Hello,

We run a group of mid-size hotels and want a robot that takes meals and parcels from the lobby to the guest's door, so that night staff can stay at the desk. We expect to buy and resell about 2,000 a year. It should be a middle-priced machine, neither a showpiece nor the cheapest.

It must carry two orders kept apart, 10 kg low down and 5 kg above, with at least 30 litres of room in all. The goods stay locked in until the guest identifies himself at the robot. It then opens by itself, and its closing edges must not press a hand with more than 20 N. A spilt cup of 300 ml must stay inside, even on a ramp.

Our lifts are small and shared with guests. The robot may be at most 550 mm long, 500 mm wide and 1 m high when shut, and two people must be able to lift it, so 50 kg at most without goods. It should turn on the spot.

It works indoors on carpet and tile at 1 m/s. It must start on a 1:12 ramp with a full load, and cross 5 mm door sills and 30 mm lift gaps forwards and backwards, slower if need be. It has to notice people, low luggage, glass doors and steps down, whichever way it drives.

A shift is 8 hours. After that it goes to its dock alone and is full again within 5 hours.

Staff must be able to stop it at once, and to wheel it away when its battery is flat. If power fails on a ramp it may creep, but no faster than 0.3 m/s. Our technicians should be able to change the battery without removing any body covers, and to reach the electronics without taking the goods compartment apart.

Regards,
Operations

**Design reasoning**

**What the lift and the ramp ask for**

Laden, I plan for 40 kg of robot and 15 kg of goods. A 1:12 ramp takes 55 × 9.81 × 0.083 = 45 N, and a start at 0.6 m/s² adds 33 N, so the drive must push with 78 N. The lift sets the plan and 30 litres sets the height.

Turning on the spot leaves two sensible drives. Four fixed wheels with skid steering would have to scrub sideways: at a friction of 0.8 and wheels 172 mm ahead of and behind the middle, that takes about 74 N m, or over 400 N of push, five times the ramp start. So I use two driven wheels and four swivel casters. With the drive axle in the middle, the corners sweep a circle of 570 mm. Moved 150 mm back, it would be about 825 mm.

**Wheels that stay on the floor**

Six wheels on a rigid frame would leave the drive hanging over a dip. Each drive wheel therefore sits on a sprung arm, with 17 mm of drop and 10 mm of rise. The spring (3 mm wire, 8 coils) presses with about 97 N. At 80 mm from the pivot, against 126 mm for the wheel, that gives 62 N at the tyre, and the wheel's own weight brings it to 90 N.

More would give more grip, but it unloads the casters. I estimate the centre of mass 290 mm up and 23 mm behind the axle. In the worst caster position, just after a change of direction, the empty robot's front casters lift at (392 × 129 − 180 × 152)/(40 × 290 + 0.42 × 40 × 152) = 1.6 m/s². A ramp start comes to 1.4. With 120 N on each tyre they would lift at 1.0, so 90 N it is.

The pivot lies 126 mm ahead of the axle and 53 mm above the floor, so forward thrust adds 0.42 of itself to the tyre's load. A laden ramp start then needs a friction of 78/(180 + 33) = 0.37 before rolling drag. Backing up the ramp needs 78/(180 − 33) = 0.53. That is the price of stable casters.

A geared motor inboard of each wheel would need the space of the battery, since only 36 mm lies between pack and arm support. Hub motors in 160 mm wheels leave the middle free. The ramp start needs 78 × 0.08/2 = 3.1 N m each; the motor gives 5 N m rated and 12 peak. 1 m/s is 120 rpm, and the motor is rated at 180. Two 6002 bearings stand 32 mm apart. If the whole laden robot stood on two tyres and slid sideways at a friction as high as 1, 270 N at 80 mm would load them with about 0.7 kN as a couple, against a static rating of 2.85 kN.

The arms are milled 6061 and pivot between folded 3 mm steel webs, which also carry the deck plate. The casters hang from bridges on the overhanging ends of the 3 mm chassis plate, whose flexing is their only springing. I estimate 250 MPa there at a 6 mm edge, still to be tested, so that plate is S355 while the other steel sheet is S235. How many sills it lasts must be calculated too.

**A slot to see through**

A lidar on the roof would miss luggage, and one in the nose would see only ahead. I put it on the base and let it look out under the bin, through a slot 31 mm high between deck and bin rails. Four corner posts would stand in its view, so the upper body stands on two rear posts and overhangs forward. Its 17 kg and 15 kg of goods, about 130 mm ahead of the posts and tripled for a sill, give 61 N m on each. In a 25 × 20 × 3 tube that makes about 60 MPa at its lowest screw hole, and at most 180 at the hole's edge against a yield of 235; fatigue there and at the welded foot is still to be worked out.

Glass is invisible to a lidar, so six ultrasonic transducers look ahead and past the front corners, and two backward. Cameras in the brow look ahead and down at the floor. Contact strips behind soft bumpers catch the rest.

**The guest's side**

Screen and doors both face backward, so the guest stands in one place. One door would sweep some 260 mm towards him; two leaves sweep half of that. Each has a worm gearmotor with 1.2 N m, where a 1 kg leaf on the ramp needs about 0.05. A clutch slips at 1.5 N m, which is 1.5/0.13 = 11.5 N at the closing edge. Since that would not keep a thief out, a solenoid bolt locks each leaf at the sill. A bonded lining closes the leaf to a stiff box, so that one bolt also holds the top corner. Soft strips narrow the gaps at the hinges.

The liner holds two like trays, one on its floor and one on ledges at half height. The upper one is bonded to its ledges, since a loose one could be drawn out to reach the lower order. The rims stand 25 mm above the tray floor; at 17 mm, only 0.2 litre of a spilt drink would stay in at a ramp start.

**Making 2,000 a year**

That number pays for injection moulds and small die-casting dies, but not for stamping tools. Most covers are PC-ABS, 3 mm thick and drafted; the bin skin, liner and trays are ABS. Sheet parts are laser-cut and folded, which asks for straight bends and one thickness per piece. Hubs are die-cast A380, with their bearing seats turned afterwards. The long covers shrink and grow by nearly a millimetre over 20 K (575 × 7·10⁻⁵ × 20 = 0.8 mm), so they hang from their top screws, with slots below and a 2.5 mm gap at the foot.

I buy the motors' active parts, casters, lidar, cameras, computer, display, door drives and battery.

**Power, stopping and leads**

The pack holds 25.9 V × 18 Ah = 466 Wh; at an average of 46 W that lasts 10.1 hours. Its 42 cells of 3 Ah take up 130 × 111 × 65 mm, which leaves room for the protection board in a case of 150 × 130 × 100 mm. The dock gives 6 A, of which the robot uses about 1.6, so 18 Ah takes 4.1 hours plus the taper.

There is no friction brake. At rest, relays short the motor phases, which drags with 350 N s/m, so 45 N on the ramp gives 0.13 m/s. A stop button drops the drive supply and makes that short. A switch low in the rear wall opens it without any power, so that a dead robot can be pushed.

Power climbs one rear corner and data the other, in clips behind the rear cover. The motor leads pass through the hollow axles and hang in a loop at each arm.

**Building and opening it**

The chassis comes first: webs, arms, motors from below, casters. The deck plate closes it and carries the boards, then the shell and deck cover go on. The upper body is built on the bench and lowered as one; two tapered pins find the deck, and eight screws go in from below. The lidar and the battery follow through the floor.

For service the battery leaves by a hatch with four screws. The upper body comes off whole after the rear cover, five plugs and eight screws, and then four more screws free the deck cover over the base boards.

**Check against the brief**

- Two orders, 30 litres: met, about 33 litres above the tray ribs.
- 10 kg and 5 kg: provided for in posts and trays, though the trays' sag and the upper one's bond have no sum yet; to be tested.
- Locked, opens by itself: met in hardware for one order; **missed** for two, since the open doors let the first guest reach both trays. Each leaf must be split at half height, which takes two more drives and bolts; the upper tray, bonded to its ledges, then parts the orders. How hard a bolted leaf can be prised is to be tested. The touch display can take a guest's code, but the check behind it has still to be written.
- 20 N at the closing edges: met by calculation where the leaves meet, 11.5 N; **missed** within 75 mm of a hinge, where the same torque presses harder. Contact strips there, along jambs, sill and head, must reverse a leaf before it presses with 20 N.
- 300 ml spill: met by calculation, about 1.7 litres on the level, 0.74 litre nose-up on the ramp, and 0.74 × 0.083/(0.083 + 0.061) = 0.43 litre at a ramp start of 0.6 m/s²; sloshing, at a start and at a stop by the button, is to be tested. Braking above 0.74 × 0.083 × 9.81/0.3 = 2 m/s², which the button can cause, throws some out: there it is **missed**, and the rims must rise.
- 550 × 500 × 1,000 mm: met, 489 × 439 × 884 mm shut.
- 50 kg: met on the estimate of 40 kg, which leaves 10 kg for the brakes, drives, bolts and sensors to come; to be weighed.
- Turning on the spot: met, in a 570 mm circle.
- 1 m/s: met on tile by the motor's rating, 180 rpm against 120; the drag of carpet has to be measured.
- Ramp start: torque met; grip needs dry floors, most of all in reverse. To be tested.
- Sills and gaps: to be tested. A 50 mm caster sinks 5 mm into a 30 mm gap. I expect to cross sills at 0.5 m/s and gaps at 0.6. Backing slowly over a sill with a full load may stick, and sills at full speed could dent the deck plate. The controller must slow for mapped sills and take a new run when stuck; if that fails, larger casters are needed.
- Noticing people, luggage and glass: to be tested, most of all astern, where only one pair of transducers and the contact strip look out.
- Steps down: ahead to be tested; **missed** astern, where nothing sees a drop. The controller therefore lets the robot reverse only on mapped floor. Distance sensors in the rear cover must watch the floor behind and stop the drives in time, though not for a 30 mm lift gap.
- 8 hours: 10.1 by calculation with a new pack; to be tested. That leaves 466/8 − 46 = 12 W for the brakes and the sensors astern, where 15 Ah would leave 2.5 W. What they draw has still to be worked out, and the pack loses some of its charge with age.
- Docking alone: two infrared receivers in the rear wall look for the dock's beacon; to be tested.
- Recharge in 5 hours: about 4 expected after a shift at 46 W, and just under 5 from empty; to be tested.
- Immediate stop: the button cuts and shorts the drives; the stopping distance is to be tested, and on a ramp the robot goes on creeping. There it is **missed**: each drive wheel needs a spring-applied brake well above 45 × 0.08/2 = 1.8 N m. The base must widen to make room for them, by 500 − 439 = 61 mm at most. Backing at over 1.6 × 40/350 = 0.18 m/s, the short can also lift the front casters; how far the robot tips must be worked out, and its speed astern capped to suit.
- Pushing when flat: met. Let go on a ramp it would run away, so the switch must become a grip at hand height that frees wheels and brakes without power, and only while held.
- Creep under 0.3 m/s: met by calculation, 0.13, but it never holds still on a ramp without power until the brakes are in.
- Battery change without removing covers: met, though the robot must be raised. Two people lift it onto a service stand from the technicians' kit, a table with a raised edge that is cut out under the hatch and the foot screws. Two 30 mm blocks from the same kit go into the lidar's slot, under the bin rails and 204 mm ahead of the posts. There they hold the forward-heavy upper body before its screws come out, with 17 × 9.81 × 130/204 = 106 N between them.
- Electronics: met for the base boards; the bin stays in one piece. The door board under it is bare once the upper body is off, and behind the rear cover four screws and two plugs free the head.
- Middle price: not costed; that must be done, changes included, before release.

The model that follows doesn't have these changes yet. It can't be released until all of them are in.

design.py (build123d, millimetres) builds the pieces and their assembly, and ends with product, the parts list, where each made piece names the folder of its shop programs. Its other words: bodies: what moves as one, the first standing still; joins: how the copies of a body hold; joints: a tree, each at 0 in the pose drawn; stops: copies that meet at the end of a range; rolls: how it runs on the floor; springs: their two ends; cables: drawn only; order: each copy with the way it comes from, and how far; show: about six seconds of the product at work; along: threaded on before the wire is fixed; carries: the load of its use; yearly: how many are made in a year; spec: the ratings, loads, sizes and flows of such a product; drives: what moves each axis; tools: tool points with their payload. Part 1 of 5:

FILE: design.py
"""Hotel delivery robot: two hub motors under a closed bin that is loaded through two rear doors.

x forward, y left, z up; the origin is on the floor between the drive wheels.
"""
import functools
import math

from build123d import *


# ---------------------------------------------------------------- mouldings in general
WALL = 3
SEAM = 0.6
BOSS_D, PILOT_D, BOSS_DRAFT = 7, 2.8, 0.6  # bosses for 3.5 thread-forming screws
TAPPING_HOLE = 4
CLEAR = {3: 3.4, 4: 4.5, 5: 5.5}
CLINCH_HOLE = {3: 4.2, 4: 5.4, 5: 6.4, 6: 8.75}
STANDOFF_D = 4.2
LEAD_IN = 0.4

# ---------------------------------------------------------------- base
BASE_HALF, BASE_END, BASE_R, BASE_BOW = 210, 236, 80, 1000
FLOOR_GAP = 38
SKIRT_Z, SKIRT_FLARE, SKIRT_STEP, SKIRT_DIP_HALF, SKIRT_DIP_Z = 76, 1.5, 1.3, 150, 60
BEVEL_Z, BEVEL_START, BEVEL_END = 181, 3.5, 26
DECK_Z = 213
SHELL_TOP = DECK_Z - WALL
LEDGE, DRIVER_HOLE = 54, 10
WELL_D, WELL_FLOOR, WELL_DRAFT, DECK_RIB_X, DECK_RIB_HALF = 9, 2.5, 2, (10, 72, 150), 140
LIDAR_PLAY, COLLAR_WALL, COLLAR_H = 1.5, 2.5, 4  # the collar keeps what is spilt on the deck out of the lidar's hole
NECK_X, NECK_Z, NECK_HALF, NECK_TOP = -73, 178, 180, 251
LAP_INSET, LAP_T, LAP_H, LAP_END = 8.7, 2, 7, -83  # a lip on the shell's step, behind the feet of struts and rear cover
ARCH_Z, ARCH_R, ARCH_FACE_R, ARCH_Y = 86, 93, 72, 215
SILL_HALF, SILL_Z, SILL_Y = 89, 58, 219
SCOOP_TOPS, SCOOP_HALF, SCOOP_HEIGHT, SCOOP_DEPTH, SLOT_HEIGHT = (127, 97), 76, 28, 1.6, 2.5
SONAR_Z, SONAR_PITCH, SONAR_HOLE, SONAR_CORNER = 196, 28, 17, 46
SONAR_D, SONAR_L, SEAT_SINK, SEAT_HORN, PORT_REACH = 10, 13, 3, 15, 11  # the front transducers lie level, behind a horn of this half angle
RELEASE_Y, RELEASE_Z, RELEASE_HOLE, RELEASE_LUG = 92, 140, 16.5, 11.5  # the push-mode switch in the rear wall, on the right
BUMPER_Z, BUMPER_TOP, BUMPER_OUT, BUMPER_WALL, BUMPER_IN, BUMPER_CHAMFER = 35, 56, 8.5, 4, 18, 2.5
BUMPER_SLEEVE_D = 5  # steel sleeves take the screws' force
PAD_Y, PAD_Z, PAD_D, PAD_T, PAD_STUD = 30, 112, 28, 3, 16  # charging pads
REAR_SONAR_Z, BEACON_Z = 148, 84  # a sonar and two receivers for the dock's beacon look backward
STRIP_Z, STRIP_PORT = (41, 53), (47, 4)  # contact strips behind the bumpers
FAIRING_D, FAIRING_FOOT_D, FAIRING_Z, FAIRING_WALL, FAIRING_EAR_T, FAIRING_SCREW = 106, 99, 22, 2.5, 3.5, 58

# ---------------------------------------------------------------- struts, cheeks and rear cover
BODY_HALF, BODY_REAR, BODY_R = 203, -208, 65
FLARE_Z = (192, 230)
ROOF_Z = 756
STRUT_REAR, STRUT_FRONT, STRUT_INNER, STRUT_LEAN, STRUT_FOOT_X = -157, NECK_X - 1.5, 183, 9.8, -12
SLOT_TOP = 246
WINDOW_REAR, WINDOW_BAR, WINDOW_INNER, WINDOW_ZS = -96, 70, 188, ((560, 710), (356, 530))
CHEEK_FRONT, CHEEK_TOPS, CHEEK_INNER, CHEEK_LIP_Y, CHEEK_LIP_Z = 139, (345, 308), 187.5, 160, 258
EDGE = 2.5
WAIST_Z, WAIST_GROOVE = 510, (3, 1)
# Struts and rear cover hang from their top screws; the others lie in slots, so that shrinkage and warmth move only the foot, over its lap.
HEAD_GAP, FOOT_GAP, COVER_FLOAT = 1, 2.5, 1.5
STRUT_HANG_Z, COVER_WELL = 732, 13
STRUT_SCREWS = [(-110, 215), (-110, 335), (-110, 545), (-110, STRUT_HANG_Z), (-35, 280), (8, 545), (45, STRUT_HANG_Z)]
CHEEK_SCREWS = [(22, 276), (22, 314), (110, 278)]
BUTTON_Y, BUTTON_Z, BUTTON_HOLE, BUTTON_X = 28, 741, 16.2, -206.8  # 16 mm panel switches

# ---------------------------------------------------------------- bin and doors
BIN_FRONT, BIN_REAR, BIN_HALF, BIN_Z, BIN_R, BIN_BOW, BIN_WALL = 199, -118, 170, (260, 727), 35, 2000, 3.5
BIN_DRAFT = 0.6
DOOR_MID = 487.5  # the doors and all that belongs to them
DOOR_HALF_HEIGHT, DOOR_INNER, JAMB_Y, JAMB_GAP, DOOR_SWING = 223.5, -178, 162, 3, 100
LINING_T, LINING_R, LINING_Y, DOOR_RIB_Y, STOP_LUG_HALF = 2, 1, 86, 84, 30
FINGER_GUARD, FINGER_GUARD_X = (438, 18, 12), -180
HINGE_X, HINGE_Y, KNUCKLE_R = -184, 131, 14  # nothing of the leaf's hinge side lies outside this radius, 3 clear of the liner
PIN_D, JOURNAL_D, PIN_BODY, PIN_JOURNAL, PIN_FLAT, PIN_FLAT_FROM, PIN_HOLES = 10, 8, 54, 21, 3, 21, (30, 46)
DOWEL_D, DOWEL_L, DOWEL_Z, DOWEL_FIT, OPEN_STOP_R = 4, 24, 3, 0.02, 16
HINGE_BUSH_D, BUSH_FLANGE, BUSH_FIT, END_FLOAT = 10, 1, 0.08, 1
BUSH_PLAY = 0.04  # a bush's bore closes by its fit as it is pressed in, and is then E10
SPINE_Y, SPINE_T, SPINE_SCREW_Y, SPINE_SCREW_Z = (88, 138), 2, 98, (-195, -65, 65, 195)
BOLT_X, BOLT_Y, BOLT_D, BOLT_HOLE, BOLT_STROKE, BOLT_SCREW = -186, 25, 6, 8, 8, 11
REED_X, REED_Y, REED_SIZE, MAGNET_Z, MAGNET_D, MAGNET_T = -183, 66, (24, 10, 6), 209, 12, 6
LINER_MOUTH, LINER_FRONT, LINER_HALF, LINER_HALF_HEIGHT, LINER_FOLD, LINER_FLANGE = -167, 178, 122, 212.5, (12, 14), (166, 228.5)
LINER_SCREWS = [(s * 136, DOOR_MID + z) for s in (1, -1) for z in (-178, 0, 178)]
SKIN_SCREWS = [(s * 95, DOOR_MID + z) for s in (1, -1) for z in (-175, 175)]
SHELF_X, SHELF_DEPTH, SHELF_RIB_TOP, SHELF_RIB_PITCH, SHELF_RIBS = (-165, 172), 28, 10, 24, 14

# ---------------------------------------------------------------- roof and screen
ROOF_HALF, ROOF_FRONT, ROOF_FRONT_R, ROOF_CREASE, ROOF_CHAMFER, BROW_LEAN = 204, 217, 60, 770, 32, 3
# x, height at the edge, foot of the brow (y, z), shoulder of the brow (y, z)
ROOF_ROWS = [(-215, 792, 118, 796, 76, 822), (-105, 793, 117, 797, 75, 823), (5, 792, 115, 797, 74, 824), (115, 783, 110, 793, 73, 824), (225, 770, 104, 782, 72, 823)]
CREST_X, CREST_HALF, CREST_Z = (140, 207), 45, 830
VISOR = [(-100, 787), (100, 787), (72, 818), (-72, 818)]
VISOR_T = 1.5
NOTCH_HALF, NOTCH_TOP_HALF, NOTCH_Z = 85, 48, 777
INSERT_Z, INSERT_REAR = 744, 76
CHIN_X, CHIN_WINDOW = 187, (68, 9, 759)  # foot of the 45 degree face; width, height and level of its window
DIFFUSER_X, DIFFUSER_HALF, DIFFUSER_Z = (-10, 176), 148, 731
SCREEN_W, SCREEN_H, SCREEN_T, SCREEN_TILT, SCREEN_AT = 250, 180, 24, 25, (-95, 0, 846)
SCREEN_RIM, SCREEN_PILLOW, DISPLAY_T = 13, 26, 8
DISPLAY_SCREWS = [(66, 92), (66, -92), (77, 0), (-70, 92), (-70, -92)]
SCREEN_SCREWS = [(u, y) for u in (-17, -42) for y in (40, -40)]
SCREEN_CABLE = (-30, 0)

# ---------------------------------------------------------------- frame
PLATE_T = 3
CHASSIS_TOP = FLOOR_GAP + PLATE_T
DECK_PLATE_Z = 172
DECK_PLATE_TOP = DECK_PLATE_Z + PLATE_T
ARM_Y, WEB_GAP, WEB_FLANGE, WEB_HOLE = 125, 42.6, 21, 11
WEB_EAR_R = 16  # a caster's wheel swings past under this corner
WEB_FOOT, WEB_HEAD, WEB_FOOT_SCREW, WEB_HEAD_SCREWS, WEB_THROUGH_SCREW = (88, 112), (82, 138), 100, (95, 130), 113
SPACER_L = 30
SPACER_TOP = DECK_PLATE_TOP + SPACER_L
DECK_WELLS = [(x, s * y) for x, y in ((-42, 96), (105, 86)) for s in (1, -1)]
SHELL_WELLS = [(105, s * 168) for s in (1, -1)]
TYRE_WINDOW, RELEASE_WAY = (96, 155), (70, 40, -90)  # notches in the deck plate: length and inner edge; depth, width and middle
SHELL_SCREWS = [(-215, s * 60) for s in (1, -1)]
UPRIGHT_X, UPRIGHT_Y, UPRIGHT_SIZE, UPRIGHT_WALL, UPRIGHT_R, UPRIGHT_TOP = -132, 178, (25, 20), 3, 4, 755
FOOT_T, FOOT_X, FOOT_Y, FOOT_RELIEF_D = 8, (-153, -82), (122, 194), 13
FOOT_SCREWS, FOOT_SLOT, FOOT_DRIVER_HOLE = [(-WEB_THROUGH_SCREW, ARM_Y + WEB_HOLE), (-135, 156), (-119, 156), (-96, 176)], (8.5, 6.5), 13
# A tapered pin under each foot finds the deck before anything else meets: the left one a hole, the right one a slot across the robot.
LOCATOR_AT, LOCATOR_D, LOCATOR_L, LOCATOR_LAND, LOCATOR_TIP, LOCATOR_STUD, LOCATOR_PLAY, LOCATOR_FLOAT = (-100, 158), 10, 20, 6, 3, 6, 0.3, 2
SIDE_T, SIDE_Y = 2, 190
BEARER_Z, BEARER_X, BEARER_EDGE = 252, (-64, 124), 126
RAIL_Y, RAIL_SIZE, RAIL_X, RAIL_SCREWS, BIN_PAD_X = 137, (18, 8), (-60, 133), (-30, 85), 112
FRAME_X, FRAME_T, FRAME_HALF, FRAME_TOP, FRAME_OPENING = -145, 2, 188, 750, (128, 218.5)
FRAME_BACK = FRAME_X - FRAME_T
FRAME_SCREW_Z, RIVET_NUT_D, HEAD_SCREW_Y, HEAD_SCREW_Z = (262, 420, 578, 736), 6, 152, (727, 742)
MOTOR_SHELF_Z, MOTOR_SHELF_X, MOTOR_SHELF_Y, FRAME_ARCH = 208, -198, (88, 146), (70, 220)
HINGE_RAIL_T, HINGE_RAIL_HALF, HINGE_RAIL_X, HINGE_RAIL_LEG, HINGE_RAIL_OFF = 2.5, 143, -195, 25, 238
RAIL_SCREW_Y, COVER_SCREW_Y, RAIL_SCREW_OFF = (58, 105), 80, 253.5
GEARBOX_SCREWS = [(s * 9, y) for y in (-9, 24) for s in (1, -1)]
TOP_Z, TOP_T, TOP_REAR, TOP_FRONT, TAB_W, TAB_Z = 757, 2.5, -149, 176, 16, 719
HOOK_X, HOOK, HOOK_PLAY = 40, 8, 0.5  # the hook on each bearer: its stem, its nose and its depth are all of one size
TOP_FACE = TOP_Z + TOP_T
ROOF_SCREWS = [(x, s * y) for x, y in ((-100, 170), (20, 170), (145, 162)) for s in (1, -1)]
INSERT_SCREWS = [(x, s * y) for x, y in ((95, 176), (166, 128)) for s in (1, -1)]
DIFFUSER_SCREWS = [(x, s * 118) for x in (12, 125) for s in (1, -1)]
CAMERA_X, CAMERA_Z, DEPTH_CAMERA_Y, FISHEYE_Y, FLOOR_CAMERA_Z = 176, 802, -5, 57, 774
DEPTH_LENSES, DEPTH_LENS_D, BEZEL_D = [(DEPTH_CAMERA_Y + y, CAMERA_Z) for y in (-36, -3, 36)], 7, 18
CAMERA_PLUGS = [(DEPTH_CAMERA_Y, CAMERA_Z), (FISHEYE_Y, CAMERA_Z), (0, FLOOR_CAMERA_Z)]
USB_NOSE, USB_GRIP, PLUG_WAY = (8.25, 2.4, 6.5), (12.35, 6.5, 20), (15, 11)  # USB type C plug: wide, high, long; and the way for it in the bracket
BRACKET_T, CAMERA_FOOT_SCREWS, SCREEN_FOOT_SCREWS = 2, [(160, 25), (160, -25)], [(-121, 22), (-121, -22)]

# ---------------------------------------------------------------- running gear
WHEEL_D, WHEEL_W, WHEEL_Y, HUB_D = 160, 42, 179, 130
AXLE_Z = WHEEL_D / 2
AXLE_D, AXLE_FLATS, AXLE_BORE, AXLE_BORE_END, AXLE_END, AXLE_FLAT_END = 15, 12, 7.5, -2, -73, -34
STATOR_SEAT_D, AXLE_COLLAR_D, STATOR_D, STACK_Z, MAGNET_BORE, HUB_BORE = 18, 20, 103, (-10, 12), 104, 117
BEARING_D, BEARING_W, BEARING_Z, SEAL_D, HUB_BOSS_Z, HUB_RIM_Z = 32, 9, (-21, 11), 24, -27, 17  # 6002 bearings
COVER_SCREW_R, COVER_SCREWS = 61.7, 6
# The arm slopes down to a low pivot far ahead, so that a tyre's thrust changes its load by only 0.42 of itself.
ARM_TAIL, ARM_W, ARM_H, ARM_UNDER, ARM_SLOPE, PIVOT_X, PIVOT_D, PIVOT_BUSH_D = -25, 40, 20, -5.7, 14, 129, 10, 12
ARM_TOP, PIVOT = ARM_UNDER + ARM_H, (PIVOT_X, ARM_UNDER + ARM_H / 2)
ARM_DROOP, ARM_BUMP, DROOP_X = 7.5, 4.5, 50  # the wheel drops by 17 and rises by 10
SPRING_ALONG, SPRING_D, SPRING_WIRE, SPRING_FREE, SPRING_COILS, SPRING_SINK = 45, 28, 3, 108.5, 8, 5  # 90 N on each tyre and 47 N at full droop, so that the casters carry more than half of the empty robot
GUIDE_L, BUFFER_D, BUFFER_H, BUFFER_STUD = 78, 15, 10, 10
CLAMP_SIZE, CLAMP_SCREWS, AXLE_SLOT, AXLE_SLOT_TOP = (46, ARM_W, 10), (30, 24), 26, AXLE_Z + 28
CASTER_X, CASTER_Y, CASTER_D, CASTER_W, CASTER_TRAIL, CASTER_H, CASTER_HOLE = 172, 108, 50, 20, 20, 70, 88
CASTER_SCREWS, BRIDGE_W, BRIDGE_SPAN, BRIDGE_FOOT, BRIDGE_SCREWS = (44, 44), 60, 102, 73, (24, 130)
ROLLER_X, ROLLER_Z, ROLLER_D, ROLLER_W, ROLLER_SCREW = 202, 27, 30, 20, 23

# ---------------------------------------------------------------- electrics
BATTERY, BATTERY_OPENING, HATCH, HATCH_T, HATCH_SCREWS, STRAP_W, STRAP_SCREW, BATTERY_PAD = (150, 130, 100), (196, 136), (228, 150), 2, (212, 100), 30, 88, 3
HATCH_LUG, BATTERY_PLUG, BATTERY_PLUG_AT = (60, 14), (15.5, 8, 16, 7), (32, 80)  # XT60: wide, high, outside, inside
POLE_PITCH, BATTERY_WIRE, SIGNAL_PIN_UP, SIGNAL_WIRE = 7.2, 3.6, 2, 1.5  # XT60I poles, on 2.5 mm2 silicone wire, and its pin for the thermistor
LIDAR_X, LIDAR_D, LIDAR_TOP, LIDAR_SCREWS, LIDAR_BASE, LIDAR_BASE_TOP, LIDAR_EAR = 110, 44, 254, 44, 56, 203, 37
COMPUTER_X, COMPUTER_SIZE, COMPUTER_SCREWS = 180, (76, 110), (48, 90)
RESISTOR_X, RESISTOR_BODY, RESISTOR_SCREW, RESISTOR_FOOT_T = -125, (16, 50, 16), (10.7, 19.8), 2.5
BOARD_T, BOARD_LIFT, TALL_LIFT, BOARD_MARGIN = 1.6, 8, 10, 5
POWER_BOARD, DRIVE_BOARD, CONTROL_BOARD, DOOR_BOARD, LIGHT_BOARD = (88, 164), (124, 66), (84, 96), (100, 40), (16, 70)
POWER_AT, DRIVE_AT, CONTROL_AT, DOOR_BOARD_Z = (-102, 0), (26, 121), (8, 0), 244
FLOOR_LIGHT_X, BROW_LIGHTS = 150, [(150, 55), (150, -55)]
SPEAKER_AT, SPEAKER_SCREW, HUB_BOARD_AT, HUB_BOARD_SCREW = (-55, -112), 26, (50, 0), 36
ANTENNAS = [(-45, 130), (60, 140), (60, -140)]
DECK_PORTS, PORT_D, LIGHT_PORT = [(x, s * y) for x, y in ((DRIVE_AT[0], 72), (-178, 24), (72, 68), (-8, 66)) for s in (1, -1)], 20, (116, 0)
LIGHT_PORT_D, REED_PORT, REED_PORT_D = 15, (-168, 46), 8
HEAD_SOCKET, DECK_SOCKET, SOCKET_EAR, SOCKET_L, SOCKET_FLANGE, PLUG_L = (-163, 175), (-168, 163), 12.5, 12, 3, 30  # M12 connectors in 16 holes
HARNESS_Y, HARNESS_CLIP, HARNESS_CLIP_Z, DATA_LEAD = 168, (12, 16, 12), (290, 460, 630), 4.5
# Sockets on the boards' edges: name: (the way that the mouth faces, place along that edge)
POWER_PLUGS = {"stop": (180, 58), "thermistor": (180, 42), "battery": (180, 24), "resistor": (180, 0), "charge": (180, -24), "switch": (180, -43), "head": (180, -60), "door": (270, -8),
               "left drive": (0, 63), "left bus": (0, 46), "control": (0, 26), "computer": (0, -30), "right bus": (0, -46), "right drive": (0, -63)}
DRIVE_PLUGS = {"power": (270, -42), "motor": (270, 4), "encoder": (270, 24), "bus": (270, 43), "release": (180, 0)}
CONTROL_PLUGS = {"power": (180, 26), "left sonar": (0, 24), "middle sonar": (0, 0), "right sonar": (0, -24), "rear sonar": (90, -23), "rear light": (90, -9), "computer": (90, 6), "front light": (90, 21),
                 "beacon": (270, -23), "rear bumper": (270, -9), "front bumper": (270, 21)}
DOOR_PLUGS = {"left motor": (270, 29), "left bolt": (270, 10), "right bolt": (270, -10), "right motor": (270, -29), "power": (180, 0)}
LIGHT_PLUGS, POWER_SOCKET_DEPTH = {"power": (180, 0)}, 11


# ================================================================ outlines and features
def tan(degrees):
    return math.tan(math.radians(degrees))


def polar(radius, degrees):
    return Vector(radius * math.cos(math.radians(degrees)), radius * math.sin(math.radians(degrees)))


def grid(dx, dy, at=(0, 0)):
    return [(at[0] + i * dx / 2, at[1] + j * dy / 2) for i in (1, -1) for j in (1, -1)]


def box_points(x0, x1, y0, y1):
    return [(x0, y0), (x1, y0), (x1, y1), (x0, y1)]


def outline(points, radii=0, inset=0):
    """An anticlockwise polygon with rounded corners, moved inward by inset."""
    points = [Vector(*p) for p in points]
    radii = radii if isinstance(radii, (list, tuple)) else [radii] * len(points)
    corners = []
    for before, here, after, radius in zip(points[-1:] + points, points, points[1:] + points[:1], radii):
        a, b = (here - before).normalized(), (after - here).normalized()
        turn = math.atan2(a.cross(b).Z, a.dot(b))
        inward = Vector(-a.Y - b.Y, a.X + b.X).normalized()
        here += inward * (inset / math.cos(turn / 2))
        radius = radius and max(radius - inset * math.copysign(1, turn), 0.8)
        reach = radius * math.tan(abs(turn) / 2)
        corners.append((here - a * reach, here + inward * math.copysign(radius / math.cos(turn / 2) - radius, turn), here + b * reach))
    edges = []
    for (start, middle, end), following in zip(corners, corners[1:] + corners[:1]):
        if (end - start).length > 1e-6:
            edges.append(Edge.make_three_point_arc(start, middle, end))
        edges.append(Edge.make_line(end, following[0]))
    return Face(Wire(edges))


def corner_x(half, end, radius, bow):
    """Where the centre of a corner lies when the end is bowed."""
    return end - bow + math.sqrt((bow - radius) ** 2 - (half - radius) ** 2) if bow else end - radius


def plan(half, front, rear, inset=0):
    """A plan with straight sides; front and rear are (distance, corner radius, radius of the bow or 0)."""
    edges, ends = [], []
    for way, (end, radius, bow) in ((1, front), (-1, rear)):
        centre = Vector(corner_x(half, end, radius, bow), half - radius)
        start = math.degrees(math.asin((half - radius) / (bow - radius))) if bow else 0
        left = [centre + polar(radius - inset, angle) for angle in (start, (start + 90) / 2, 90)]
        row = [Vector(p.X, -p.Y) * way for p in left[::-1]] + [p * way for p in left]
        nose = Edge.make_three_point_arc(row[2], (way * (end - inset), 0), row[3]) if bow else Edge.make_line(row[2], row[3])
        edges.append([Edge.make_three_point_arc(*row[:3]), nose, Edge.make_three_point_arc(*row[3:])])
        ends.append((row[0], row[5]))
    return Face(Wire([*edges[0], Edge.make_line(ends[0][1], ends[1][0]), *edges[1], Edge.make_line(ends[1][1], ends[0][0])]))


def stack(levels, plane=Plane.XY):
    """A ruled loft through (height, outline) pairs."""
    return Solid.make_loft([plane.offset(height) * face.outer_wire() for height, face in levels], ruled=True)


def tapered(points, radii, z0, z1, draft, inset=0, plane=Plane.XY):
    """A prism that narrows from z0 to z1 by the draft."""
    return stack([(z0, outline(points, radii, inset)), (z1, outline(points, radii, inset + abs(z1 - z0) * tan(draft)))], plane)


def block(x0, x1, y0, y1, z0, z1):
    return Solid.make_box(abs(x1 - x0), abs(y1 - y0), abs(z1 - z0), Plane((min(x0, x1), min(y0, y1), min(z0, z1))))


def pegs(spots, d, z0, z1, draft=0, plane=Plane.XY):
    """Round bosses or holes of diameter d at z0, which widen toward z1 by the draft."""
    height, way = abs(z1 - z0), plane.z_dir * math.copysign(1, z1 - z0)
    roots = [Plane(plane.from_local_coords((*spot, z0)), z_dir=way) for spot in spots]
    return [Solid.make_cone(d / 2, d / 2 + height * tan(draft), height, root) if draft else Solid.make_cylinder(d / 2, height, root) for root in roots]


def holes(spots, d):
    """Round holes for the open sketch."""
    return [Pos(*spot) * Face(Wire.make_circle(d / 2)) for spot in spots]


def slots(spots, length, width, along):
    """Slots for the open sketch; along is the angle of their length."""
    reach = (length - width) / 2
    ends = [Vector(s * reach, 0) + polar(width / 2, s * 90 + turn - 90) for s in (1, -1) for turn in (-90, 0, 90)]
    slot = Face(Wire([Edge.make_three_point_arc(*ends[:3]), Edge.make_line(*ends[2:4]), Edge.make_three_point_arc(*ends[3:]), Edge.make_line(ends[5], ends[0])]))
    return [Pos(*spot) * Rot(0, 0, along) * slot for spot in spots]


def turned(profile):
    """A body of revolution about z from (radius, z) points."""
    return Solid.revolve(Face(Wire.make_polygon([(r, 0, z) for r, z in profile])), 360, Axis.Z)


def flange(start, end, up, thickness, legs):
    """Bends and legs that grow from a sheet's edge start-end, to the right of it as seen from up.
    The edge lies on the sheet's underside; legs are (angle, flat length), and the inside radius is one thickness."""
    start, end, up = Vector(start), Vector(end), Vector(up)
    along = end - start
    out, here, solids = along.normalized().cross(up), start, []
    for angle, length in legs:
        axis = Axis(here + up * (2 * thickness if angle > 0 else -thickness), out.cross(up) * math.copysign(1, angle))
        section = Face(Wire.make_polygon([here, here + along, here + along + up * thickness, here + up * thickness]))
        solids.append(Solid.revolve(section, abs(angle), axis))
        spin = Axis((0, 0, 0), axis.direction)
        here, out, up = axis.position + (here - axis.position).rotate(spin, abs(angle)), out.rotate(spin, abs(angle)), up.rotate(spin, abs(angle))
        solids.append(Solid.extrude(section.rotate(axis, abs(angle)), out * length))
        here += out * length
    return solids


def aimed(at, way):
    """Puts a piece's origin at a point, with its z along way."""
    return Plane(Vector(at), z_dir=Vector(way)).location


def base_plan(inset=0):
    end = (BASE_END, BASE_R, BASE_BOW)
    return plan(BASE_HALF, end, end, inset)


def body_plan(inset=0):
    return plan(BODY_HALF, (ROOF_FRONT, ROOF_FRONT_R, BASE_BOW), (-BODY_REAR, BODY_R, BASE_BOW), inset)


def roof_plan(inset=0, front_inset=None):
    back = inset if front_inset is None else front_inset
    return plan(ROOF_HALF - inset, (ROOF_FRONT - back, ROOF_FRONT_R - back, 0), (-BODY_REAR - inset, BODY_R - inset, BASE_BOW))


def strut_edge(z):
    """The leaning front edge of a strut."""
    return STRUT_FOOT_X + (z - SLOT_TOP) * tan(STRUT_LEAN)


def window_points(z0, z1):
    return [(WINDOW_REAR, z0), (strut_edge(z0) - WINDOW_BAR, z0), (strut_edge(z1) - WINDOW_BAR, z1), (WINDOW_REAR, z1)]


def on_base(angle, inset, z, corner):
    """A point on the base's front wall, on its bow or its left corner, and the level direction out of it."""
    centre = Vector(corner_x(BASE_HALF, BASE_END, BASE_R, BASE_BOW), BASE_HALF - BASE_R, z) if corner else Vector(BASE_END - BASE_BOW, 0, z)
    return centre + polar((BASE_R if corner else BASE_BOW) - inset, angle), polar(1, angle)


def on_arm(along, up):
    """Where a point of the sloping swing arm lies: its x and z."""
    point = polar(along, -ARM_SLOPE) + polar(up, 90 - ARM_SLOPE)
    return point.X, AXLE_Z + point.Y


PIVOT_AT, (SPRING_X, SPRING_Z) = on_arm(*PIVOT), on_arm(SPRING_ALONG, ARM_TOP - SPRING_SINK)
CASTERS, COMPUTER_SPOTS = grid(2 * CASTER_X, 2 * CASTER_Y), grid(*COMPUTER_SCREWS, (COMPUTER_X, 0))
BEVEL_SLOPE = (BEVEL_END - BEVEL_START) / (DECK_Z - BEVEL_Z)
SKIRT_SLOPE = (BEVEL_START - SKIRT_FLARE) / (BEVEL_Z - SKIRT_Z)
SCREEN_PLANE = Plane(SCREEN_AT, x_dir=(1, 0, tan(SCREEN_TILT)), z_dir=(-tan(SCREEN_TILT), 0, 1))
BROW_FOOT = polar(ROOF_Z, 90 + BROW_LEAN)
BROW_PLANE = Plane((ROOF_FRONT - BROW_FOOT.X, 0, ROOF_Z - BROW_FOOT.Y), x_dir=(0, 1, 0), z_dir=(1, 0, tan(BROW_LEAN)))
CHIN_PLANE = Plane((CHIN_X + CHIN_WINDOW[2] - INSERT_Z, 0, CHIN_WINDOW[2]), x_dir=(0, 1, 0), z_dir=(1, 0, -1))


def sonar_ports():
    """Three pairs of level ports in the bevel: (point, direction)."""
    inset, ports = BEVEL_START + (SONAR_Z - BEVEL_Z) * BEVEL_SLOPE, []
    for middle, radius, side in ((SONAR_CORNER, BASE_R, -1), (0, BASE_BOW, 1), (SONAR_CORNER, BASE_R, 1)):
        for step in (-1, 1):
            at, out = on_base(middle + step * math.degrees(SONAR_PITCH / 2 / (radius - inset)), inset, SONAR_Z, middle > 0)
            ports.append((Vector(at.X, side * at.Y, at.Z), Vector(out.X, side * out.Y, 0)))
    return ports


def wall_inset(z):
    """How far the base's wall has leant inward at that height."""
    return SKIRT_FLARE + (z - SKIRT_Z) * SKIRT_SLOPE


def rear_ports(y, z):
    """A pair of ports, square to the rear wall."""
    spots = [on_base(s * math.degrees(y / BASE_BOW), wall_inset(z), z, False) for s in (1, -1)]
    return [(Vector(-at.X, at.Y, at.Z), Vector(-out.X, out.Y, SKIRT_SLOPE).normalized()) for at, out in spots]


def pad_ports():
    return rear_ports(PAD_Y, PAD_Z)


def upright_at(at, way):
    """A plane at a port, with z along way and x upward."""
    return Plane(at, x_dir=Vector(0, 0, 1) - way * way.Z, z_dir=way)


RELEASE_PLANE = upright_at(*rear_ports(RELEASE_Y, RELEASE_Z)[1])
RELEASE_BODY, RELEASE_NUT, RELEASE_BUSH, RELEASE_SEAT = (30, 30, 50), 6, 10, -WALL - 0.06
RELEASE_HOLES = [((0, 0), RELEASE_HOLE), ((RELEASE_LUG, 0), CLEAR[3])]


def sensor_ports():
    """The front sonars, the rear sonar, and last the two dock receivers."""
    return sonar_ports() + rear_ports(SONAR_PITCH / 2, REAR_SONAR_Z) + rear_ports(SONAR_PITCH / 2, BEACON_Z)


def bumper_screws():
    inset = 12.5
    left = [on_base(2.6, inset, 0, False)[0], on_base(25, inset, 0, True)[0], Vector(SILL_HALF + 18, BASE_HALF - inset)]
    return [(p.X, s * p.Y) for p in left for s in (1, -1)]


# ================================================================ moulded covers
# Each has a form(t): what lies behind its outer face, t deep. The piece is form(0) less form(WALL).
@functools.cache
def base_form(t):
    bottom, top, knee = FLOOR_GAP - t, SHELL_TOP - t, BEVEL_Z - 0.3 * t
    bevel = BEVEL_START + (top - BEVEL_Z) * BEVEL_SLOPE + t * math.hypot(1, BEVEL_SLOPE)

    def arch(radius):
        lean = tan(1) * ARCH_Z
        return Face(Wire([Edge.make_line((-radius - lean, 0), (radius + lean, 0)), Edge.make_line((radius + lean, 0), (radius, ARCH_Z)),
                          Edge.make_three_point_arc((radius, ARCH_Z), (0, ARCH_Z + radius), (-radius, ARCH_Z)), Edge.make_line((-radius, ARCH_Z), (-radius - lean, 0))]))

    side = Plane((0, t - ARCH_Y - ARCH_Z * tan(1), 0), x_dir=(1, 0, 0), z_dir=(0, -1, tan(1)))
    bulge = stack([(-10, arch(ARCH_R + 6 - t / 4)), (0, arch(ARCH_FACE_R - t / 4))], side)
    # the skirt stands proud, across the wheel arches too, and dips at the front and the rear
    with BuildPart() as skirt:
        add(stack([(z, base_plan(wall_inset(z) - SKIRT_STEP + t)) for z in (bottom, SKIRT_Z + 5)]))
        proud = Pos(0, -SKIRT_STEP) * bulge
        add([proud, proud.mirror(Plane.XZ)])
        add(block(-300, 300, -300, 300, SKIRT_Z - t, DECK_Z), mode=Mode.SUBTRACT)
        add(tapered(box_points(-300, 300, -SKIRT_DIP_HALF, SKIRT_DIP_HALF), 0, SKIRT_Z + 1, SKIRT_DIP_Z - t, 2, -t), mode=Mode.SUBTRACT)
    with BuildPart() as form:
        add(stack([(bottom, base_plan(wall_inset(bottom) + t)), (knee, base_plan(BEVEL_START + t)), (top, base_plan(bevel))]))
        # wheel arches, and the sills between the bumpers
        add([bulge, bulge.mirror(Plane.XZ)])
        add(skirt.part)
        sill = box_points(-SILL_HALF, SILL_HALF, -SILL_Y, SILL_Y)
        add(stack([(20, outline(sill, 4, t - 0.6)), (SILL_Z - 3 - t / 2, outline(sill, 4, t)), (SILL_Z + 1 - t, outline(sill, 4, t + 4.5))]))
        add(block(-300, 300, -300, 300, -10, bottom), mode=Mode.SUBTRACT)
        # the step on which the struts and the rear cover stand
        add(tapered(box_points(-300, NECK_X + 1, -300, 300), 0, DECK_Z + 5, NECK_Z - t, 2, -t), mode=Mode.SUBTRACT)
    return form.part


def scoop_cuts():
    """Two scooped air slots in the front wall, which a slide forms."""
    cuts = []
    for top in SCOOP_TOPS:
        face = BASE_END - SKIRT_FLARE - (top - SKIRT_Z) * SKIRT_SLOPE
        radius, rise, drop = 1.3 * BASE_BOW, SCOOP_DEPTH / SCOOP_HEIGHT + SKIRT_SLOPE, SCOOP_HEIGHT + 1
        floor = Plane((face - SCOOP_DEPTH - radius, 0, top - drop), x_dir=(-1, 0, 0), z_dir=(0, 0, 1))
        with BuildPart() as scoop:
            add(tapered(box_points(-SCOOP_HALF, SCOOP_HALF, top - drop + 0.5, top), 2, BASE_END + 2, BASE_END - 10, 2, -0.2, Plane.YZ))
            add(Solid.make_cone(radius + rise * drop, radius - rise, drop + 1, floor), mode=Mode.SUBTRACT)
            add(tapered(box_points(-SCOOP_HALF + 2, SCOOP_HALF - 2, top - SLOT_HEIGHT - 0.3, top - 0.3), 1, BASE_END, BASE_END - 10.5, 1, 0, Plane.YZ))
        cuts.append(scoop.part)
    return cuts


def wells(spots, t, top):
    """Sunk seats for the screws on the deck's spacers: t = 0 is the room in them, t = WELL_FLOOR their outside.."""
    return pegs(spots, WELL_D + 2 * t, SPACER_TOP + WELL_FLOOR - t, top, WELL_DRAFT)


def well_cuts(spots):
    return wells(spots, 0, DECK_Z + 1) + pegs(spots, CLEAR[5], SPACER_TOP - 1, SHELL_TOP)


@functools.cache
def make_base_shell(drilled=True):
    lean = LAP_H * tan(1)
    with BuildPart() as lap:
        add(stack([(NECK_Z, base_plan(LAP_INSET)), (NECK_Z + LAP_H, base_plan(LAP_INSET + lean))]))
        add(stack([(NECK_Z, base_plan(LAP_INSET + LAP_T)), (NECK_Z + LAP_H, base_plan(LAP_INSET + LAP_T - lean))]), mode=Mode.SUBTRACT)
        add(tapered(box_points(-300, LAP_END, -300, 300), 0, NECK_Z, NECK_Z + LAP_H, 1), mode=Mode.INTERSECT)
    with BuildPart() as shell:
        add(base_form(0))
        add(base_form(WALL), mode=Mode.SUBTRACT)
        # one opening over all the boards and under the neck, and ways for a driver to the computer's front screws
        add(tapered(box_points(NECK_X - 12, BASE_END - LEDGE, LEDGE - BASE_HALF, BASE_HALF - LEDGE), [3, 25, 25, 3], DECK_Z, NECK_Z - WALL - 1, 1, -0.1), mode=Mode.SUBTRACT)
        add(pegs(COMPUTER_SPOTS[:2], DRIVER_HOLE - 1, SHELL_TOP - WALL - 1, SHELL_TOP + 1), mode=Mode.SUBTRACT)
        add(stack([(z, plan(BASE_HALF - 12, (NECK_X - 5, 3, 0), (BASE_END - 30, BASE_R - 12, BASE_BOW))) for z in (NECK_Z - WALL - 1, NECK_Z + 1)]), mode=Mode.SUBTRACT)
        add([lap.part, *wells(SHELL_WELLS, WELL_FLOOR, SHELL_TOP - 1)])
        add(well_cuts(SHELL_WELLS), mode=Mode.SUBTRACT)
        add(pegs(SHELL_SCREWS, CLEAR[5], DECK_PLATE_TOP - 1, NECK_Z + 1), mode=Mode.SUBTRACT)
        add(scoop_cuts(), mode=Mode.SUBTRACT)
        if drilled:
            add([bore for port in sensor_ports() for bore in pegs([(0, 0)], SONAR_HOLE, PORT_REACH, -PORT_REACH, 0, upright_at(*port))], mode=Mode.SUBTRACT)
            add([bore for spot, d in RELEASE_HOLES for bore in pegs([spot], d, 1, -WALL - 1, 0, RELEASE_PLANE)], mode=Mode.SUBTRACT)
            add([Solid.make_cylinder(CLEAR[5] / 2, 6, Plane(at + way, z_dir=-way)) for at, way in pad_ports()], mode=Mode.SUBTRACT)
            for s in (1, -1):
                add(pegs([(0, STRIP_PORT[0])], STRIP_PORT[1], s * (BASE_END + 1), s * (BASE_END - 5), 0, Plane.YZ), mode=Mode.SUBTRACT)
    return shell.part


@functools.cache
def make_deck_cover():
    """One seamless lid over the boards ahead of the neck, with the wall that closes the lidar slot at the back. With the upper body lifted off, it unscrews from above."""
    back, hole = NECK_X - 2 - WALL, LIDAR_D + 2 * LIDAR_PLAY
    with BuildPart() as cover:
        add(stack([(SHELL_TOP, base_plan(BEVEL_END - WALL * BEVEL_SLOPE)), (DECK_Z, base_plan(BEVEL_END))]))
        add(tapered(box_points(-300, NECK_X + 0.5, -300, 300), 0, SHELL_TOP, DECK_Z, -1), mode=Mode.SUBTRACT)
        add(tapered(box_points(back, NECK_X + 1, -NECK_HALF, NECK_HALF), 0, SHELL_TOP, DECK_Z, 0.6, -WALL * tan(0.6)))
        add(tapered(box_points(back, back + WALL, -NECK_HALF, NECK_HALF), 0, DECK_Z, NECK_TOP, 0.6))
        add(pegs([(LIDAR_X, 0)], hole + 2 * COLLAR_WALL, DECK_Z + COLLAR_H, DECK_Z, 2))
        add(pegs([(LIDAR_X, 0)], hole, SHELL_TOP, DECK_Z + COLLAR_H, 2), mode=Mode.SUBTRACT)
        # ribs and wells
        add([tapered(box_points(x - 0.9, x + 0.9, -DECK_RIB_HALF, DECK_RIB_HALF), 0, SHELL_TOP, SPACER_TOP, 1) for x in DECK_RIB_X])
        add(wells(DECK_WELLS, WELL_FLOOR, SHELL_TOP))
        add(well_cuts(DECK_WELLS), mode=Mode.SUBTRACT)
    return cover.part


SQUEEZE = 0.2  # by which rubber stands over its seat, a side
SEAT_FACE = Plane((0, 0, 0), x_dir=(1, 0, -BEVEL_SLOPE), z_dir=(BEVEL_SLOPE, 0, 1))
SEAT_TAIL, SEAT_BARB = -SONAR_L - SEAT_SINK, -4.4


def seat_bore():
    """The grip for the transducer, and the horn in front of it."""
    r, mouth = SONAR_D / 2 - SQUEEZE, -SEAT_SINK - 1
    return turned([(0, SEAT_TAIL), (r, SEAT_TAIL), (r, mouth), (r + (PORT_REACH - mouth) * tan(SEAT_HORN), PORT_REACH), (0, PORT_REACH)])


@functools.cache
def make_sonar_seat():
    """It holds a transducer level in the sloping bevel: z is the beam's axis, and x points up. Its rim lies on the bevel, and a barb springs out behind the wall."""
    neck = SONAR_HOLE / 2 + SQUEEZE
    slanted = lambda r, z: Pos(0, 0, z) * Wire([Edge.make_ellipse(r * math.hypot(1, BEVEL_SLOPE), r, SEAT_FACE)])
    tail = Wire.make_circle(SONAR_D / 2 + 2, Plane.XY.offset(SEAT_TAIL))
    with BuildPart() as seat:
        for low, high in ((tail, slanted(neck + 0.6, SEAT_BARB)), (slanted(neck, SEAT_BARB), slanted(neck, 0)), (slanted(neck + 0.9, 0), slanted(neck + 0.6, 1))):
            add(Solid.make_loft([low, high], ruled=True))
        add(seat_bore(), mode=Mode.SUBTRACT)
    return seat.part


@functools.cache
def body_form(t):
    """The struts and the rear cover share this: upright, and flaring at the foot to meet the base."""
    foot = BEVEL_START + 1.05 * t
    return stack([(NECK_Z - 10, base_plan(foot)), (FLARE_Z[0] - t / 4, base_plan(foot)), (FLARE_Z[1] - t / 4, body_plan(t)), (ROOF_Z + 10, body_plan(t))])


@functools.cache
def strut_form(t):
    low, high, inner = NECK_Z - 20, ROOF_Z + 20, STRUT_INNER - t
    side = [(-260, low), (STRUT_FRONT, low), (STRUT_FRONT, SLOT_TOP), (STRUT_FOOT_X, SLOT_TOP), (strut_edge(high), high), (-260, high)]
    radii, knee = [0, 0, 3, 0, 0, 0], BODY_HALF - EDGE - 0.4 * t
    with BuildPart() as form:
        add(stack([(inner, outline(side, radii, t)), (knee, outline(side, radii, t + 0.5)), (knee + 8, outline(side, radii, t + 8.5))], Plane.XZ))
        add(body_form(t), mode=Mode.INTERSECT)
        for zs in WINDOW_ZS:
            points = window_points(*zs)
            add(stack([(inner - 1, outline(points, 10, EDGE + 1 - t)), (knee, outline(points, 10, EDGE - t)), (knee + 6, outline(points, 10, EDGE - 6 - t))], Plane.XZ), mode=Mode.SUBTRACT)
    return form.part


def strut_notch(grow=0):
    """Where the bearer passes through the front flange."""
    return tapered(box_points(-40, 30, SLOT_TOP - 5, CHEEK_TOPS[0] - 3), 0, STRUT_INNER - 5, SIDE_Y + 0.5 + grow, 2, -grow, Plane.XZ)


def window_relief(grow=0):
    """The windows' reveals are shallower than the front flange."""
    points = window_points(WINDOW_ZS[1][0], WINDOW_ZS[0][1])
    return tapered(points, 0, STRUT_INNER - 5, WINDOW_INNER + grow, 2, -8, Plane.XZ)


def strut_trim():
    return tapered(box_points(STRUT_REAR, 120, NECK_Z + FOOT_GAP, ROOF_Z - HEAD_GAP), 0, STRUT_INNER - 1, BASE_HALF, 0.7, 0, Plane.XZ)


@functools.cache
def make_right_strut():
    with BuildPart() as strut:
        add(strut_form(0))
        add([strut_form(WALL), strut_notch(), window_relief()], mode=Mode.SUBTRACT)
        add(strut_trim(), mode=Mode.INTERSECT)
        for spots, root in ((STRUT_SCREWS[:1], 2), (STRUT_SCREWS[1:], 0.5)):
            add(pegs(spots, BOSS_D, SIDE_Y, BODY_HALF - WALL + root, BOSS_DRAFT, Plane.XZ))
        add(pegs(STRUT_SCREWS, PILOT_D, SIDE_Y, BODY_HALF - WALL, 0, Plane.XZ), mode=Mode.SUBTRACT)
    return strut.part


def make_left_strut():
    return mirror(make_right_strut(), Plane.XZ)


@functools.cache
def cheek_form(t):
    rear_top = (strut_edge(CHEEK_TOPS[0]), CHEEK_TOPS[0])
    run = (CHEEK_TOPS[0] - CHEEK_TOPS[1]) / (CHEEK_FRONT - rear_top[0])
    side = [(-40, SLOT_TOP), (CHEEK_FRONT, SLOT_TOP), (CHEEK_FRONT, CHEEK_TOPS[1]), (-40, CHEEK_TOPS[0] + (rear_top[0] + 40) * run)]
    radii = [0, 9, 10, 0]
    return stack([(CHEEK_LIP_Y - t, outline(side, radii, t - 0.4)), (BODY_HALF - EDGE - 0.6 * t, outline(side, radii, t + 0.3)), (BODY_HALF - t, outline(side, radii, EDGE + 0.6 * t))], Plane.XZ)


def cheek_relief(grow=0):
    """The room for the bin above the cheek's lip."""
    return tapered(box_points(-60, 170, CHEEK_LIP_Z, 380), 0, CHEEK_LIP_Y - 5, CHEEK_INNER + grow, 1.5, -grow, Plane.XZ)


def behind_cheek():
    points = [(-60, 230), (strut_edge(230) + SEAM, 230), (strut_edge(380) + SEAM, 380), (-60, 380)]
    return tapered(points, 0, BODY_HALF + 1, CHEEK_LIP_Y - 3, 0.6, -0.5, Plane.XZ)


@functools.cache
def make_right_cheek():
    with BuildPart() as cheek:
        add(cheek_form(0))
        add([cheek_form(WALL), cheek_relief()], mode=Mode.SUBTRACT)
        add(behind_cheek(), mode=Mode.SUBTRACT)
        add(pegs(CHEEK_SCREWS, BOSS_D, SIDE_Y, BODY_HALF - WALL + 0.5, BOSS_DRAFT, Plane.XZ))
        add(pegs(CHEEK_SCREWS, PILOT_D, SIDE_Y, BODY_HALF - WALL, 0, Plane.XZ), mode=Mode.SUBTRACT)
    return cheek.part


def make_left_cheek():
    return mirror(make_right_cheek(), Plane.XZ)


RAIL_SCREW_Z = (DOOR_MID - RAIL_SCREW_OFF, DOOR_MID + RAIL_SCREW_OFF + END_FLOAT)
COVER_SCREWS_AT = [(s * COVER_SCREW_Y, z) for z in RAIL_SCREW_Z for s in (1, -1)]
RAIL_BACK = FRAME_BACK - HINGE_RAIL_T
JAMB_Z = (DOOR_MID - DOOR_HALF_HEIGHT - JAMB_GAP, DOOR_MID + DOOR_HALF_HEIGHT + JAMB_GAP)


def doorway(t, end=STRUT_REAR + 5):
    return tapered(box_points(-JAMB_Y, JAMB_Y, *JAMB_Z), 6, BODY_REAR - 2, end, 1, -t - 0.5, Plane.YZ)


def rear_cover_plugs(t):
    """The doorway and the four screw wells."""
    return [doorway(t), *pegs(COVER_SCREWS_AT, COVER_WELL + 2 * t, RAIL_BACK - WALL + t, -BASE_END, 1, Plane.YZ)]


def jamb_notches(grow=0):
    """Ways for the hinge pins and bolts through the doorway's head and sill."""
    ways = [(s * HINGE_Y, HINGE_X, PIN_D, z) for s in (1, -1) for z in JAMB_Z] + [(s * BOLT_Y, BOLT_X, BOLT_D, JAMB_Z[0]) for s in (1, -1)]
    return [tapered(box_points(y - d / 2 - 1.5, y + d / 2 + 1.5, z - 6, z + 6), 0, STRUT_REAR, x - d / 2 - 1 - grow, 1, -grow, Plane.YZ) for y, x, d, z in ways]


def jamb_relief(grow=0):
    """The doorway ends short of the liner's flange."""
    return tapered(box_points(-JAMB_Y - 8, JAMB_Y + 8, JAMB_Z[0] - 8, JAMB_Z[1] + 8), 0, STRUT_REAR + 10, LINER_MOUTH - SEAM - grow, 2, 0, Plane.YZ)


def rear_cover_trim():
    return tapered(box_points(-250, 250, NECK_Z + FOOT_GAP, ROOF_Z - HEAD_GAP), 0, STRUT_REAR - SEAM, -BASE_END, 0.55, 0, Plane.YZ)

@functools.cache
def make_rear_cover():
    buttons, pad = [(s * BUTTON_Y, BUTTON_Z) for s in (1, -1)], box_points(-BUTTON_Y - 13, BUTTON_Y + 13, BUTTON_Z - 13, BUTTON_Z + 13)
    with BuildPart() as room:
        add(body_form(WALL))
        add(rear_cover_plugs(WALL), mode=Mode.SUBTRACT)
    with BuildPart() as cover:
        add(body_form(0))
        add([room.part, *rear_cover_plugs(0), jamb_relief(), *jamb_notches()], mode=Mode.SUBTRACT)
        with BuildPart(mode=Mode.INTERSECT):
            add(rear_cover_trim())
            add(pegs(COVER_SCREWS_AT, COVER_WELL + 11, RAIL_BACK + 1, STRUT_REAR - 2, 0, Plane.YZ))
        with BuildSketch(Plane.YZ.offset(RAIL_BACK)):
            add(slots(COVER_SCREWS_AT[:2], CLEAR[4] + 2 * COVER_FLOAT, CLEAR[4], 90) + holes(COVER_SCREWS_AT[2:], CLEAR[4]))
        extrude(amount=-WALL - 1, mode=Mode.SUBTRACT)
        # a groove round each corner at half height
        with BuildPart(mode=Mode.SUBTRACT):
            add(block(-300, 0, -300, 300, WAIST_Z - WAIST_GROOVE[0] / 2, WAIST_Z + WAIST_GROOVE[0] / 2))
            add(stack([(z, body_plan(WAIST_GROOVE[1])) for z in (WAIST_Z - 5, WAIST_Z + 5)]), mode=Mode.SUBTRACT)
        # a flat seat for the stop button and the power switch
        add(tapered(pad, 12, BUTTON_X + 0.5, BUTTON_X + WALL, 3, 0, Plane.YZ))
        add(tapered(pad, 12, BUTTON_X - 3, BUTTON_X, 3, 0, Plane.YZ), mode=Mode.SUBTRACT)
        add(pegs(buttons, BUTTON_HOLE, BUTTON_X + WALL + 1, BUTTON_X - 1, 1, Plane.YZ), mode=Mode.SUBTRACT)
    return cover.part


@functools.cache
def door_form(t):
    """The left leaf, about its own middle height."""
    centre, hinge = Vector(BODY_REAR + BASE_BOW, 0), Vector(HINGE_X, HINGE_Y)
    out, inner, meet = (hinge - centre).normalized(), DOOR_INNER + t, SEAM + t
    bow, knuckle = (hinge - centre).length + KNUCKLE_R - t, KNUCKLE_R - t
    on_bow = lambda y: Vector(centre.X - math.sqrt(bow ** 2 - y ** 2), y)
    side = hinge + polar(knuckle, 91.5)
    lip = Vector(inner, side.Y + (inner - side.X) * tan(1.5))
    section = Face(Wire([Edge.make_three_point_arc(on_bow(meet + 0.4), on_bow(HINGE_Y / 2), hinge + out * knuckle), Edge.make_three_point_arc(hinge + out * knuckle, hinge + polar(knuckle, 130), side),
                         Edge.make_line(side, lip), Edge.make_line(lip, (inner, meet)), Edge.make_line((inner, meet), on_bow(meet + 0.4))]))
    with BuildPart() as form:
        extrude(section, DOOR_HALF_HEIGHT + 5, both=True)
        add(tapered(box_points(-20, 200, -DOOR_HALF_HEIGHT, DOOR_HALF_HEIGHT), 0, DOOR_INNER + 4, BODY_REAR - 2, 1, t, Plane.YZ), mode=Mode.INTERSECT)
    return form.part


def door_notches(grow=0):
    return [tapered(box_points(HINGE_Y - PIN_D / 2 - 0.6, HINGE_Y + PIN_D / 2 + 0.6, s * DOOR_HALF_HEIGHT - 6, s * DOOR_HALF_HEIGHT + 6), 0, DOOR_INNER + 4, HINGE_X - PIN_D / 2 - 0.3 - grow, 1, -grow, Plane.YZ) for s in (1, -1)]


def door_relief():
    """The rim ends abreast of the hinge, so that it sweeps no wider than the knuckle."""
    inside = HINGE_Y + KNUCKLE_R - WALL - 0.5
    with BuildPart() as relief:
        with BuildSketch():
            add(outline([(HINGE_X, inside), (DOOR_INNER + 1, inside - 1.5), (DOOR_INNER + 1, JAMB_Y), (HINGE_X, JAMB_Y)]))
        extrude(amount=DOOR_HALF_HEIGHT + 5, both=True)
    return relief.part


SPINE_X = HINGE_X + PIN_FLAT


@functools.cache
def make_door_leaf(drilled=True):
    screws, magnets = [(SPINE_SCREW_Y, z) for z in SPINE_SCREW_Z], [(REED_Y, s * MAGNET_Z) for s in (1, -1)]
    with BuildPart() as inside:
        add(pegs(screws, BOSS_D, SPINE_X, BODY_REAR, BOSS_DRAFT, Plane.YZ))
        add(pegs(magnets, MAGNET_D + 3.5, HINGE_X, BODY_REAR, BOSS_DRAFT, Plane.YZ))
        add([tapered(box_points(-5, 160, z - 0.9, z + 0.9), 0, BODY_REAR, HINGE_X - 7, 0.55, 0, Plane.YZ) for z in (-130, 0, 130)])
        add(tapered(box_points(DOOR_RIB_Y - 1, DOOR_RIB_Y + 1, -DOOR_HALF_HEIGHT - 5, DOOR_HALF_HEIGHT + 5), 0, BODY_REAR, DOOR_INNER, 0.55, 0, Plane.YZ))
        add(pegs(screws, PILOT_D, SPINE_X, BODY_REAR + 9.5, 0, Plane.YZ), mode=Mode.SUBTRACT)
        add(pegs(magnets, MAGNET_D + 0.2, HINGE_X, HINGE_X - MAGNET_T, 0, Plane.YZ) + pegs(magnets, MAGNET_D - 1.5, HINGE_X, BODY_REAR + 7.5, -0.6, Plane.YZ), mode=Mode.SUBTRACT)
        add(door_form(WALL / 2), mode=Mode.INTERSECT)
    with BuildPart() as leaf:
        add(door_form(0))
        add([door_form(WALL), *door_notches()], mode=Mode.SUBTRACT)
        add(door_relief(), mode=Mode.SUBTRACT)
        add(inside.part)
        if drilled:
            for s in (1, -1):
                add(pegs([(BOLT_X, BOLT_Y)], BOLT_HOLE, s * (DOOR_HALF_HEIGHT + 1), s * (DOOR_HALF_HEIGHT - 5)), mode=Mode.SUBTRACT)
    return leaf.part


def make_door_lining():
    """Bonded to a leaf's rim and its long rib, it closes the leaf to a box that does not twist, so one bolt holds both corners.."""
    with BuildPart() as lining:
        with BuildSketch(Plane.YZ.offset(DOOR_INNER)):
            add(outline(box_points(SEAM, LINING_Y, -DOOR_HALF_HEIGHT, DOOR_HALF_HEIGHT), LINING_R))
        extrude(amount=LINING_T)
    return lining.part


@functools.cache
def bin_form(t):
    rear, radius = BIN_REAR - t, BIN_R - t
    centre = Vector(corner_x(BIN_HALF, BIN_FRONT, BIN_R, BIN_BOW), BIN_HALF - BIN_R)
    start = math.degrees(math.asin(centre.Y / (BIN_BOW - BIN_R)))
    left = [centre + polar(radius, angle) for angle in (start, 45, 90 - BIN_DRAFT)]
    left.append(Vector(rear, left[2].Y + (left[2].X - rear) * tan(BIN_DRAFT)))
    right = [Vector(p.X, -p.Y) for p in left]
    section = Face(Wire([Edge.make_three_point_arc(right[0], (BIN_FRONT - t, 0), left[0]), Edge.make_three_point_arc(*left[:3]), Edge.make_line(*left[2:]),
                         Edge.make_line(left[3], right[3]), Edge.make_line(right[3], right[2]), Edge.make_three_point_arc(*right[2::-1])]))
    with BuildPart() as form:
        extrude(Pos(0, 0, BIN_Z[0] - 10) * section, BIN_Z[1] - BIN_Z[0] + 20, dir=(0, 0, 1))
        add(tapered(box_points(-200, 200, *BIN_Z), 0, BIN_FRONT + 1, rear - 1, -BIN_DRAFT, t, Plane.YZ), mode=Mode.INTERSECT)
        for face, blend in ((-1, 9), (0, 5)):
            fillet([e for e in form.faces().sort_by(Axis.Z)[face].edges() if e.center().X > rear + 1], blend - t)
    return form.part


@functools.cache
def make_bin_skin():
    with BuildPart() as skin:
        add(bin_form(0))
        add(bin_form(BIN_WALL), mode=Mode.SUBTRACT)
        add(pegs(SKIN_SCREWS, BOSS_D, LINER_FRONT, BIN_FRONT - BIN_WALL - 1, BOSS_DRAFT, Plane.YZ))
        add(pegs(SKIN_SCREWS, PILOT_D, LINER_FRONT, BIN_FRONT - BIN_WALL - 3, 0, Plane.YZ), mode=Mode.SUBTRACT)
    return skin.part


@functools.cache
def liner_form(t):
    """t counts from the outside."""
    high, low, ledge, under = DOOR_MID + LINER_HALF_HEIGHT, DOOR_MID - LINER_HALF_HEIGHT, LINER_HALF - LINER_FOLD[0], DOOR_MID - LINER_FOLD[1]
    left = [(LINER_HALF, low), (LINER_HALF, under), (ledge, under), (ledge, DOOR_MID), (LINER_HALF, DOOR_MID), (LINER_HALF, high)]
    radii = [5, 0, 0, 0, 0, 5]
    with BuildPart() as form:
        add(tapered(left + [(-y, z) for y, z in left[::-1]], radii + radii, LINER_MOUTH - t, LINER_FRONT - t, BIN_DRAFT, t - WALL - t * tan(BIN_DRAFT), Plane.YZ))
    return form.part


@functools.cache
def make_bin_liner():
    rim = box_points(-LINER_FLANGE[0], LINER_FLANGE[0], DOOR_MID - LINER_FLANGE[1], DOOR_MID + LINER_FLANGE[1])
    with BuildPart() as liner:
        add(liner_form(0))
        add(tapered(rim, 8, LINER_MOUTH, LINER_MOUTH + WALL, 2, 0, Plane.YZ))
        add(liner_form(WALL), mode=Mode.SUBTRACT)
        # lugs on which the doors shut, at head and sill
        for s in (1, -1):
            edges = sorted(DOOR_MID + s * (LINER_HALF_HEIGHT + off) for off in (0.6, WALL))
            add(tapered(box_points(-STOP_LUG_HALF, STOP_LUG_HALF, *edges), 0, LINER_MOUTH, DOOR_INNER + LINING_T, 1, 0, Plane.YZ))
        add(pegs(LINER_SCREWS, BOSS_D, FRAME_BACK, LINER_MOUTH + 1, BOSS_DRAFT, Plane.YZ))
        add(pegs(LINER_SCREWS, PILOT_D, FRAME_BACK, LINER_MOUTH + WALL, 0, Plane.YZ), mode=Mode.SUBTRACT)
        add(pegs(SKIN_SCREWS, TAPPING_HOLE, LINER_FRONT + 1, LINER_FRONT - 5, 0, Plane.YZ), mode=Mode.SUBTRACT)
    return liner.part
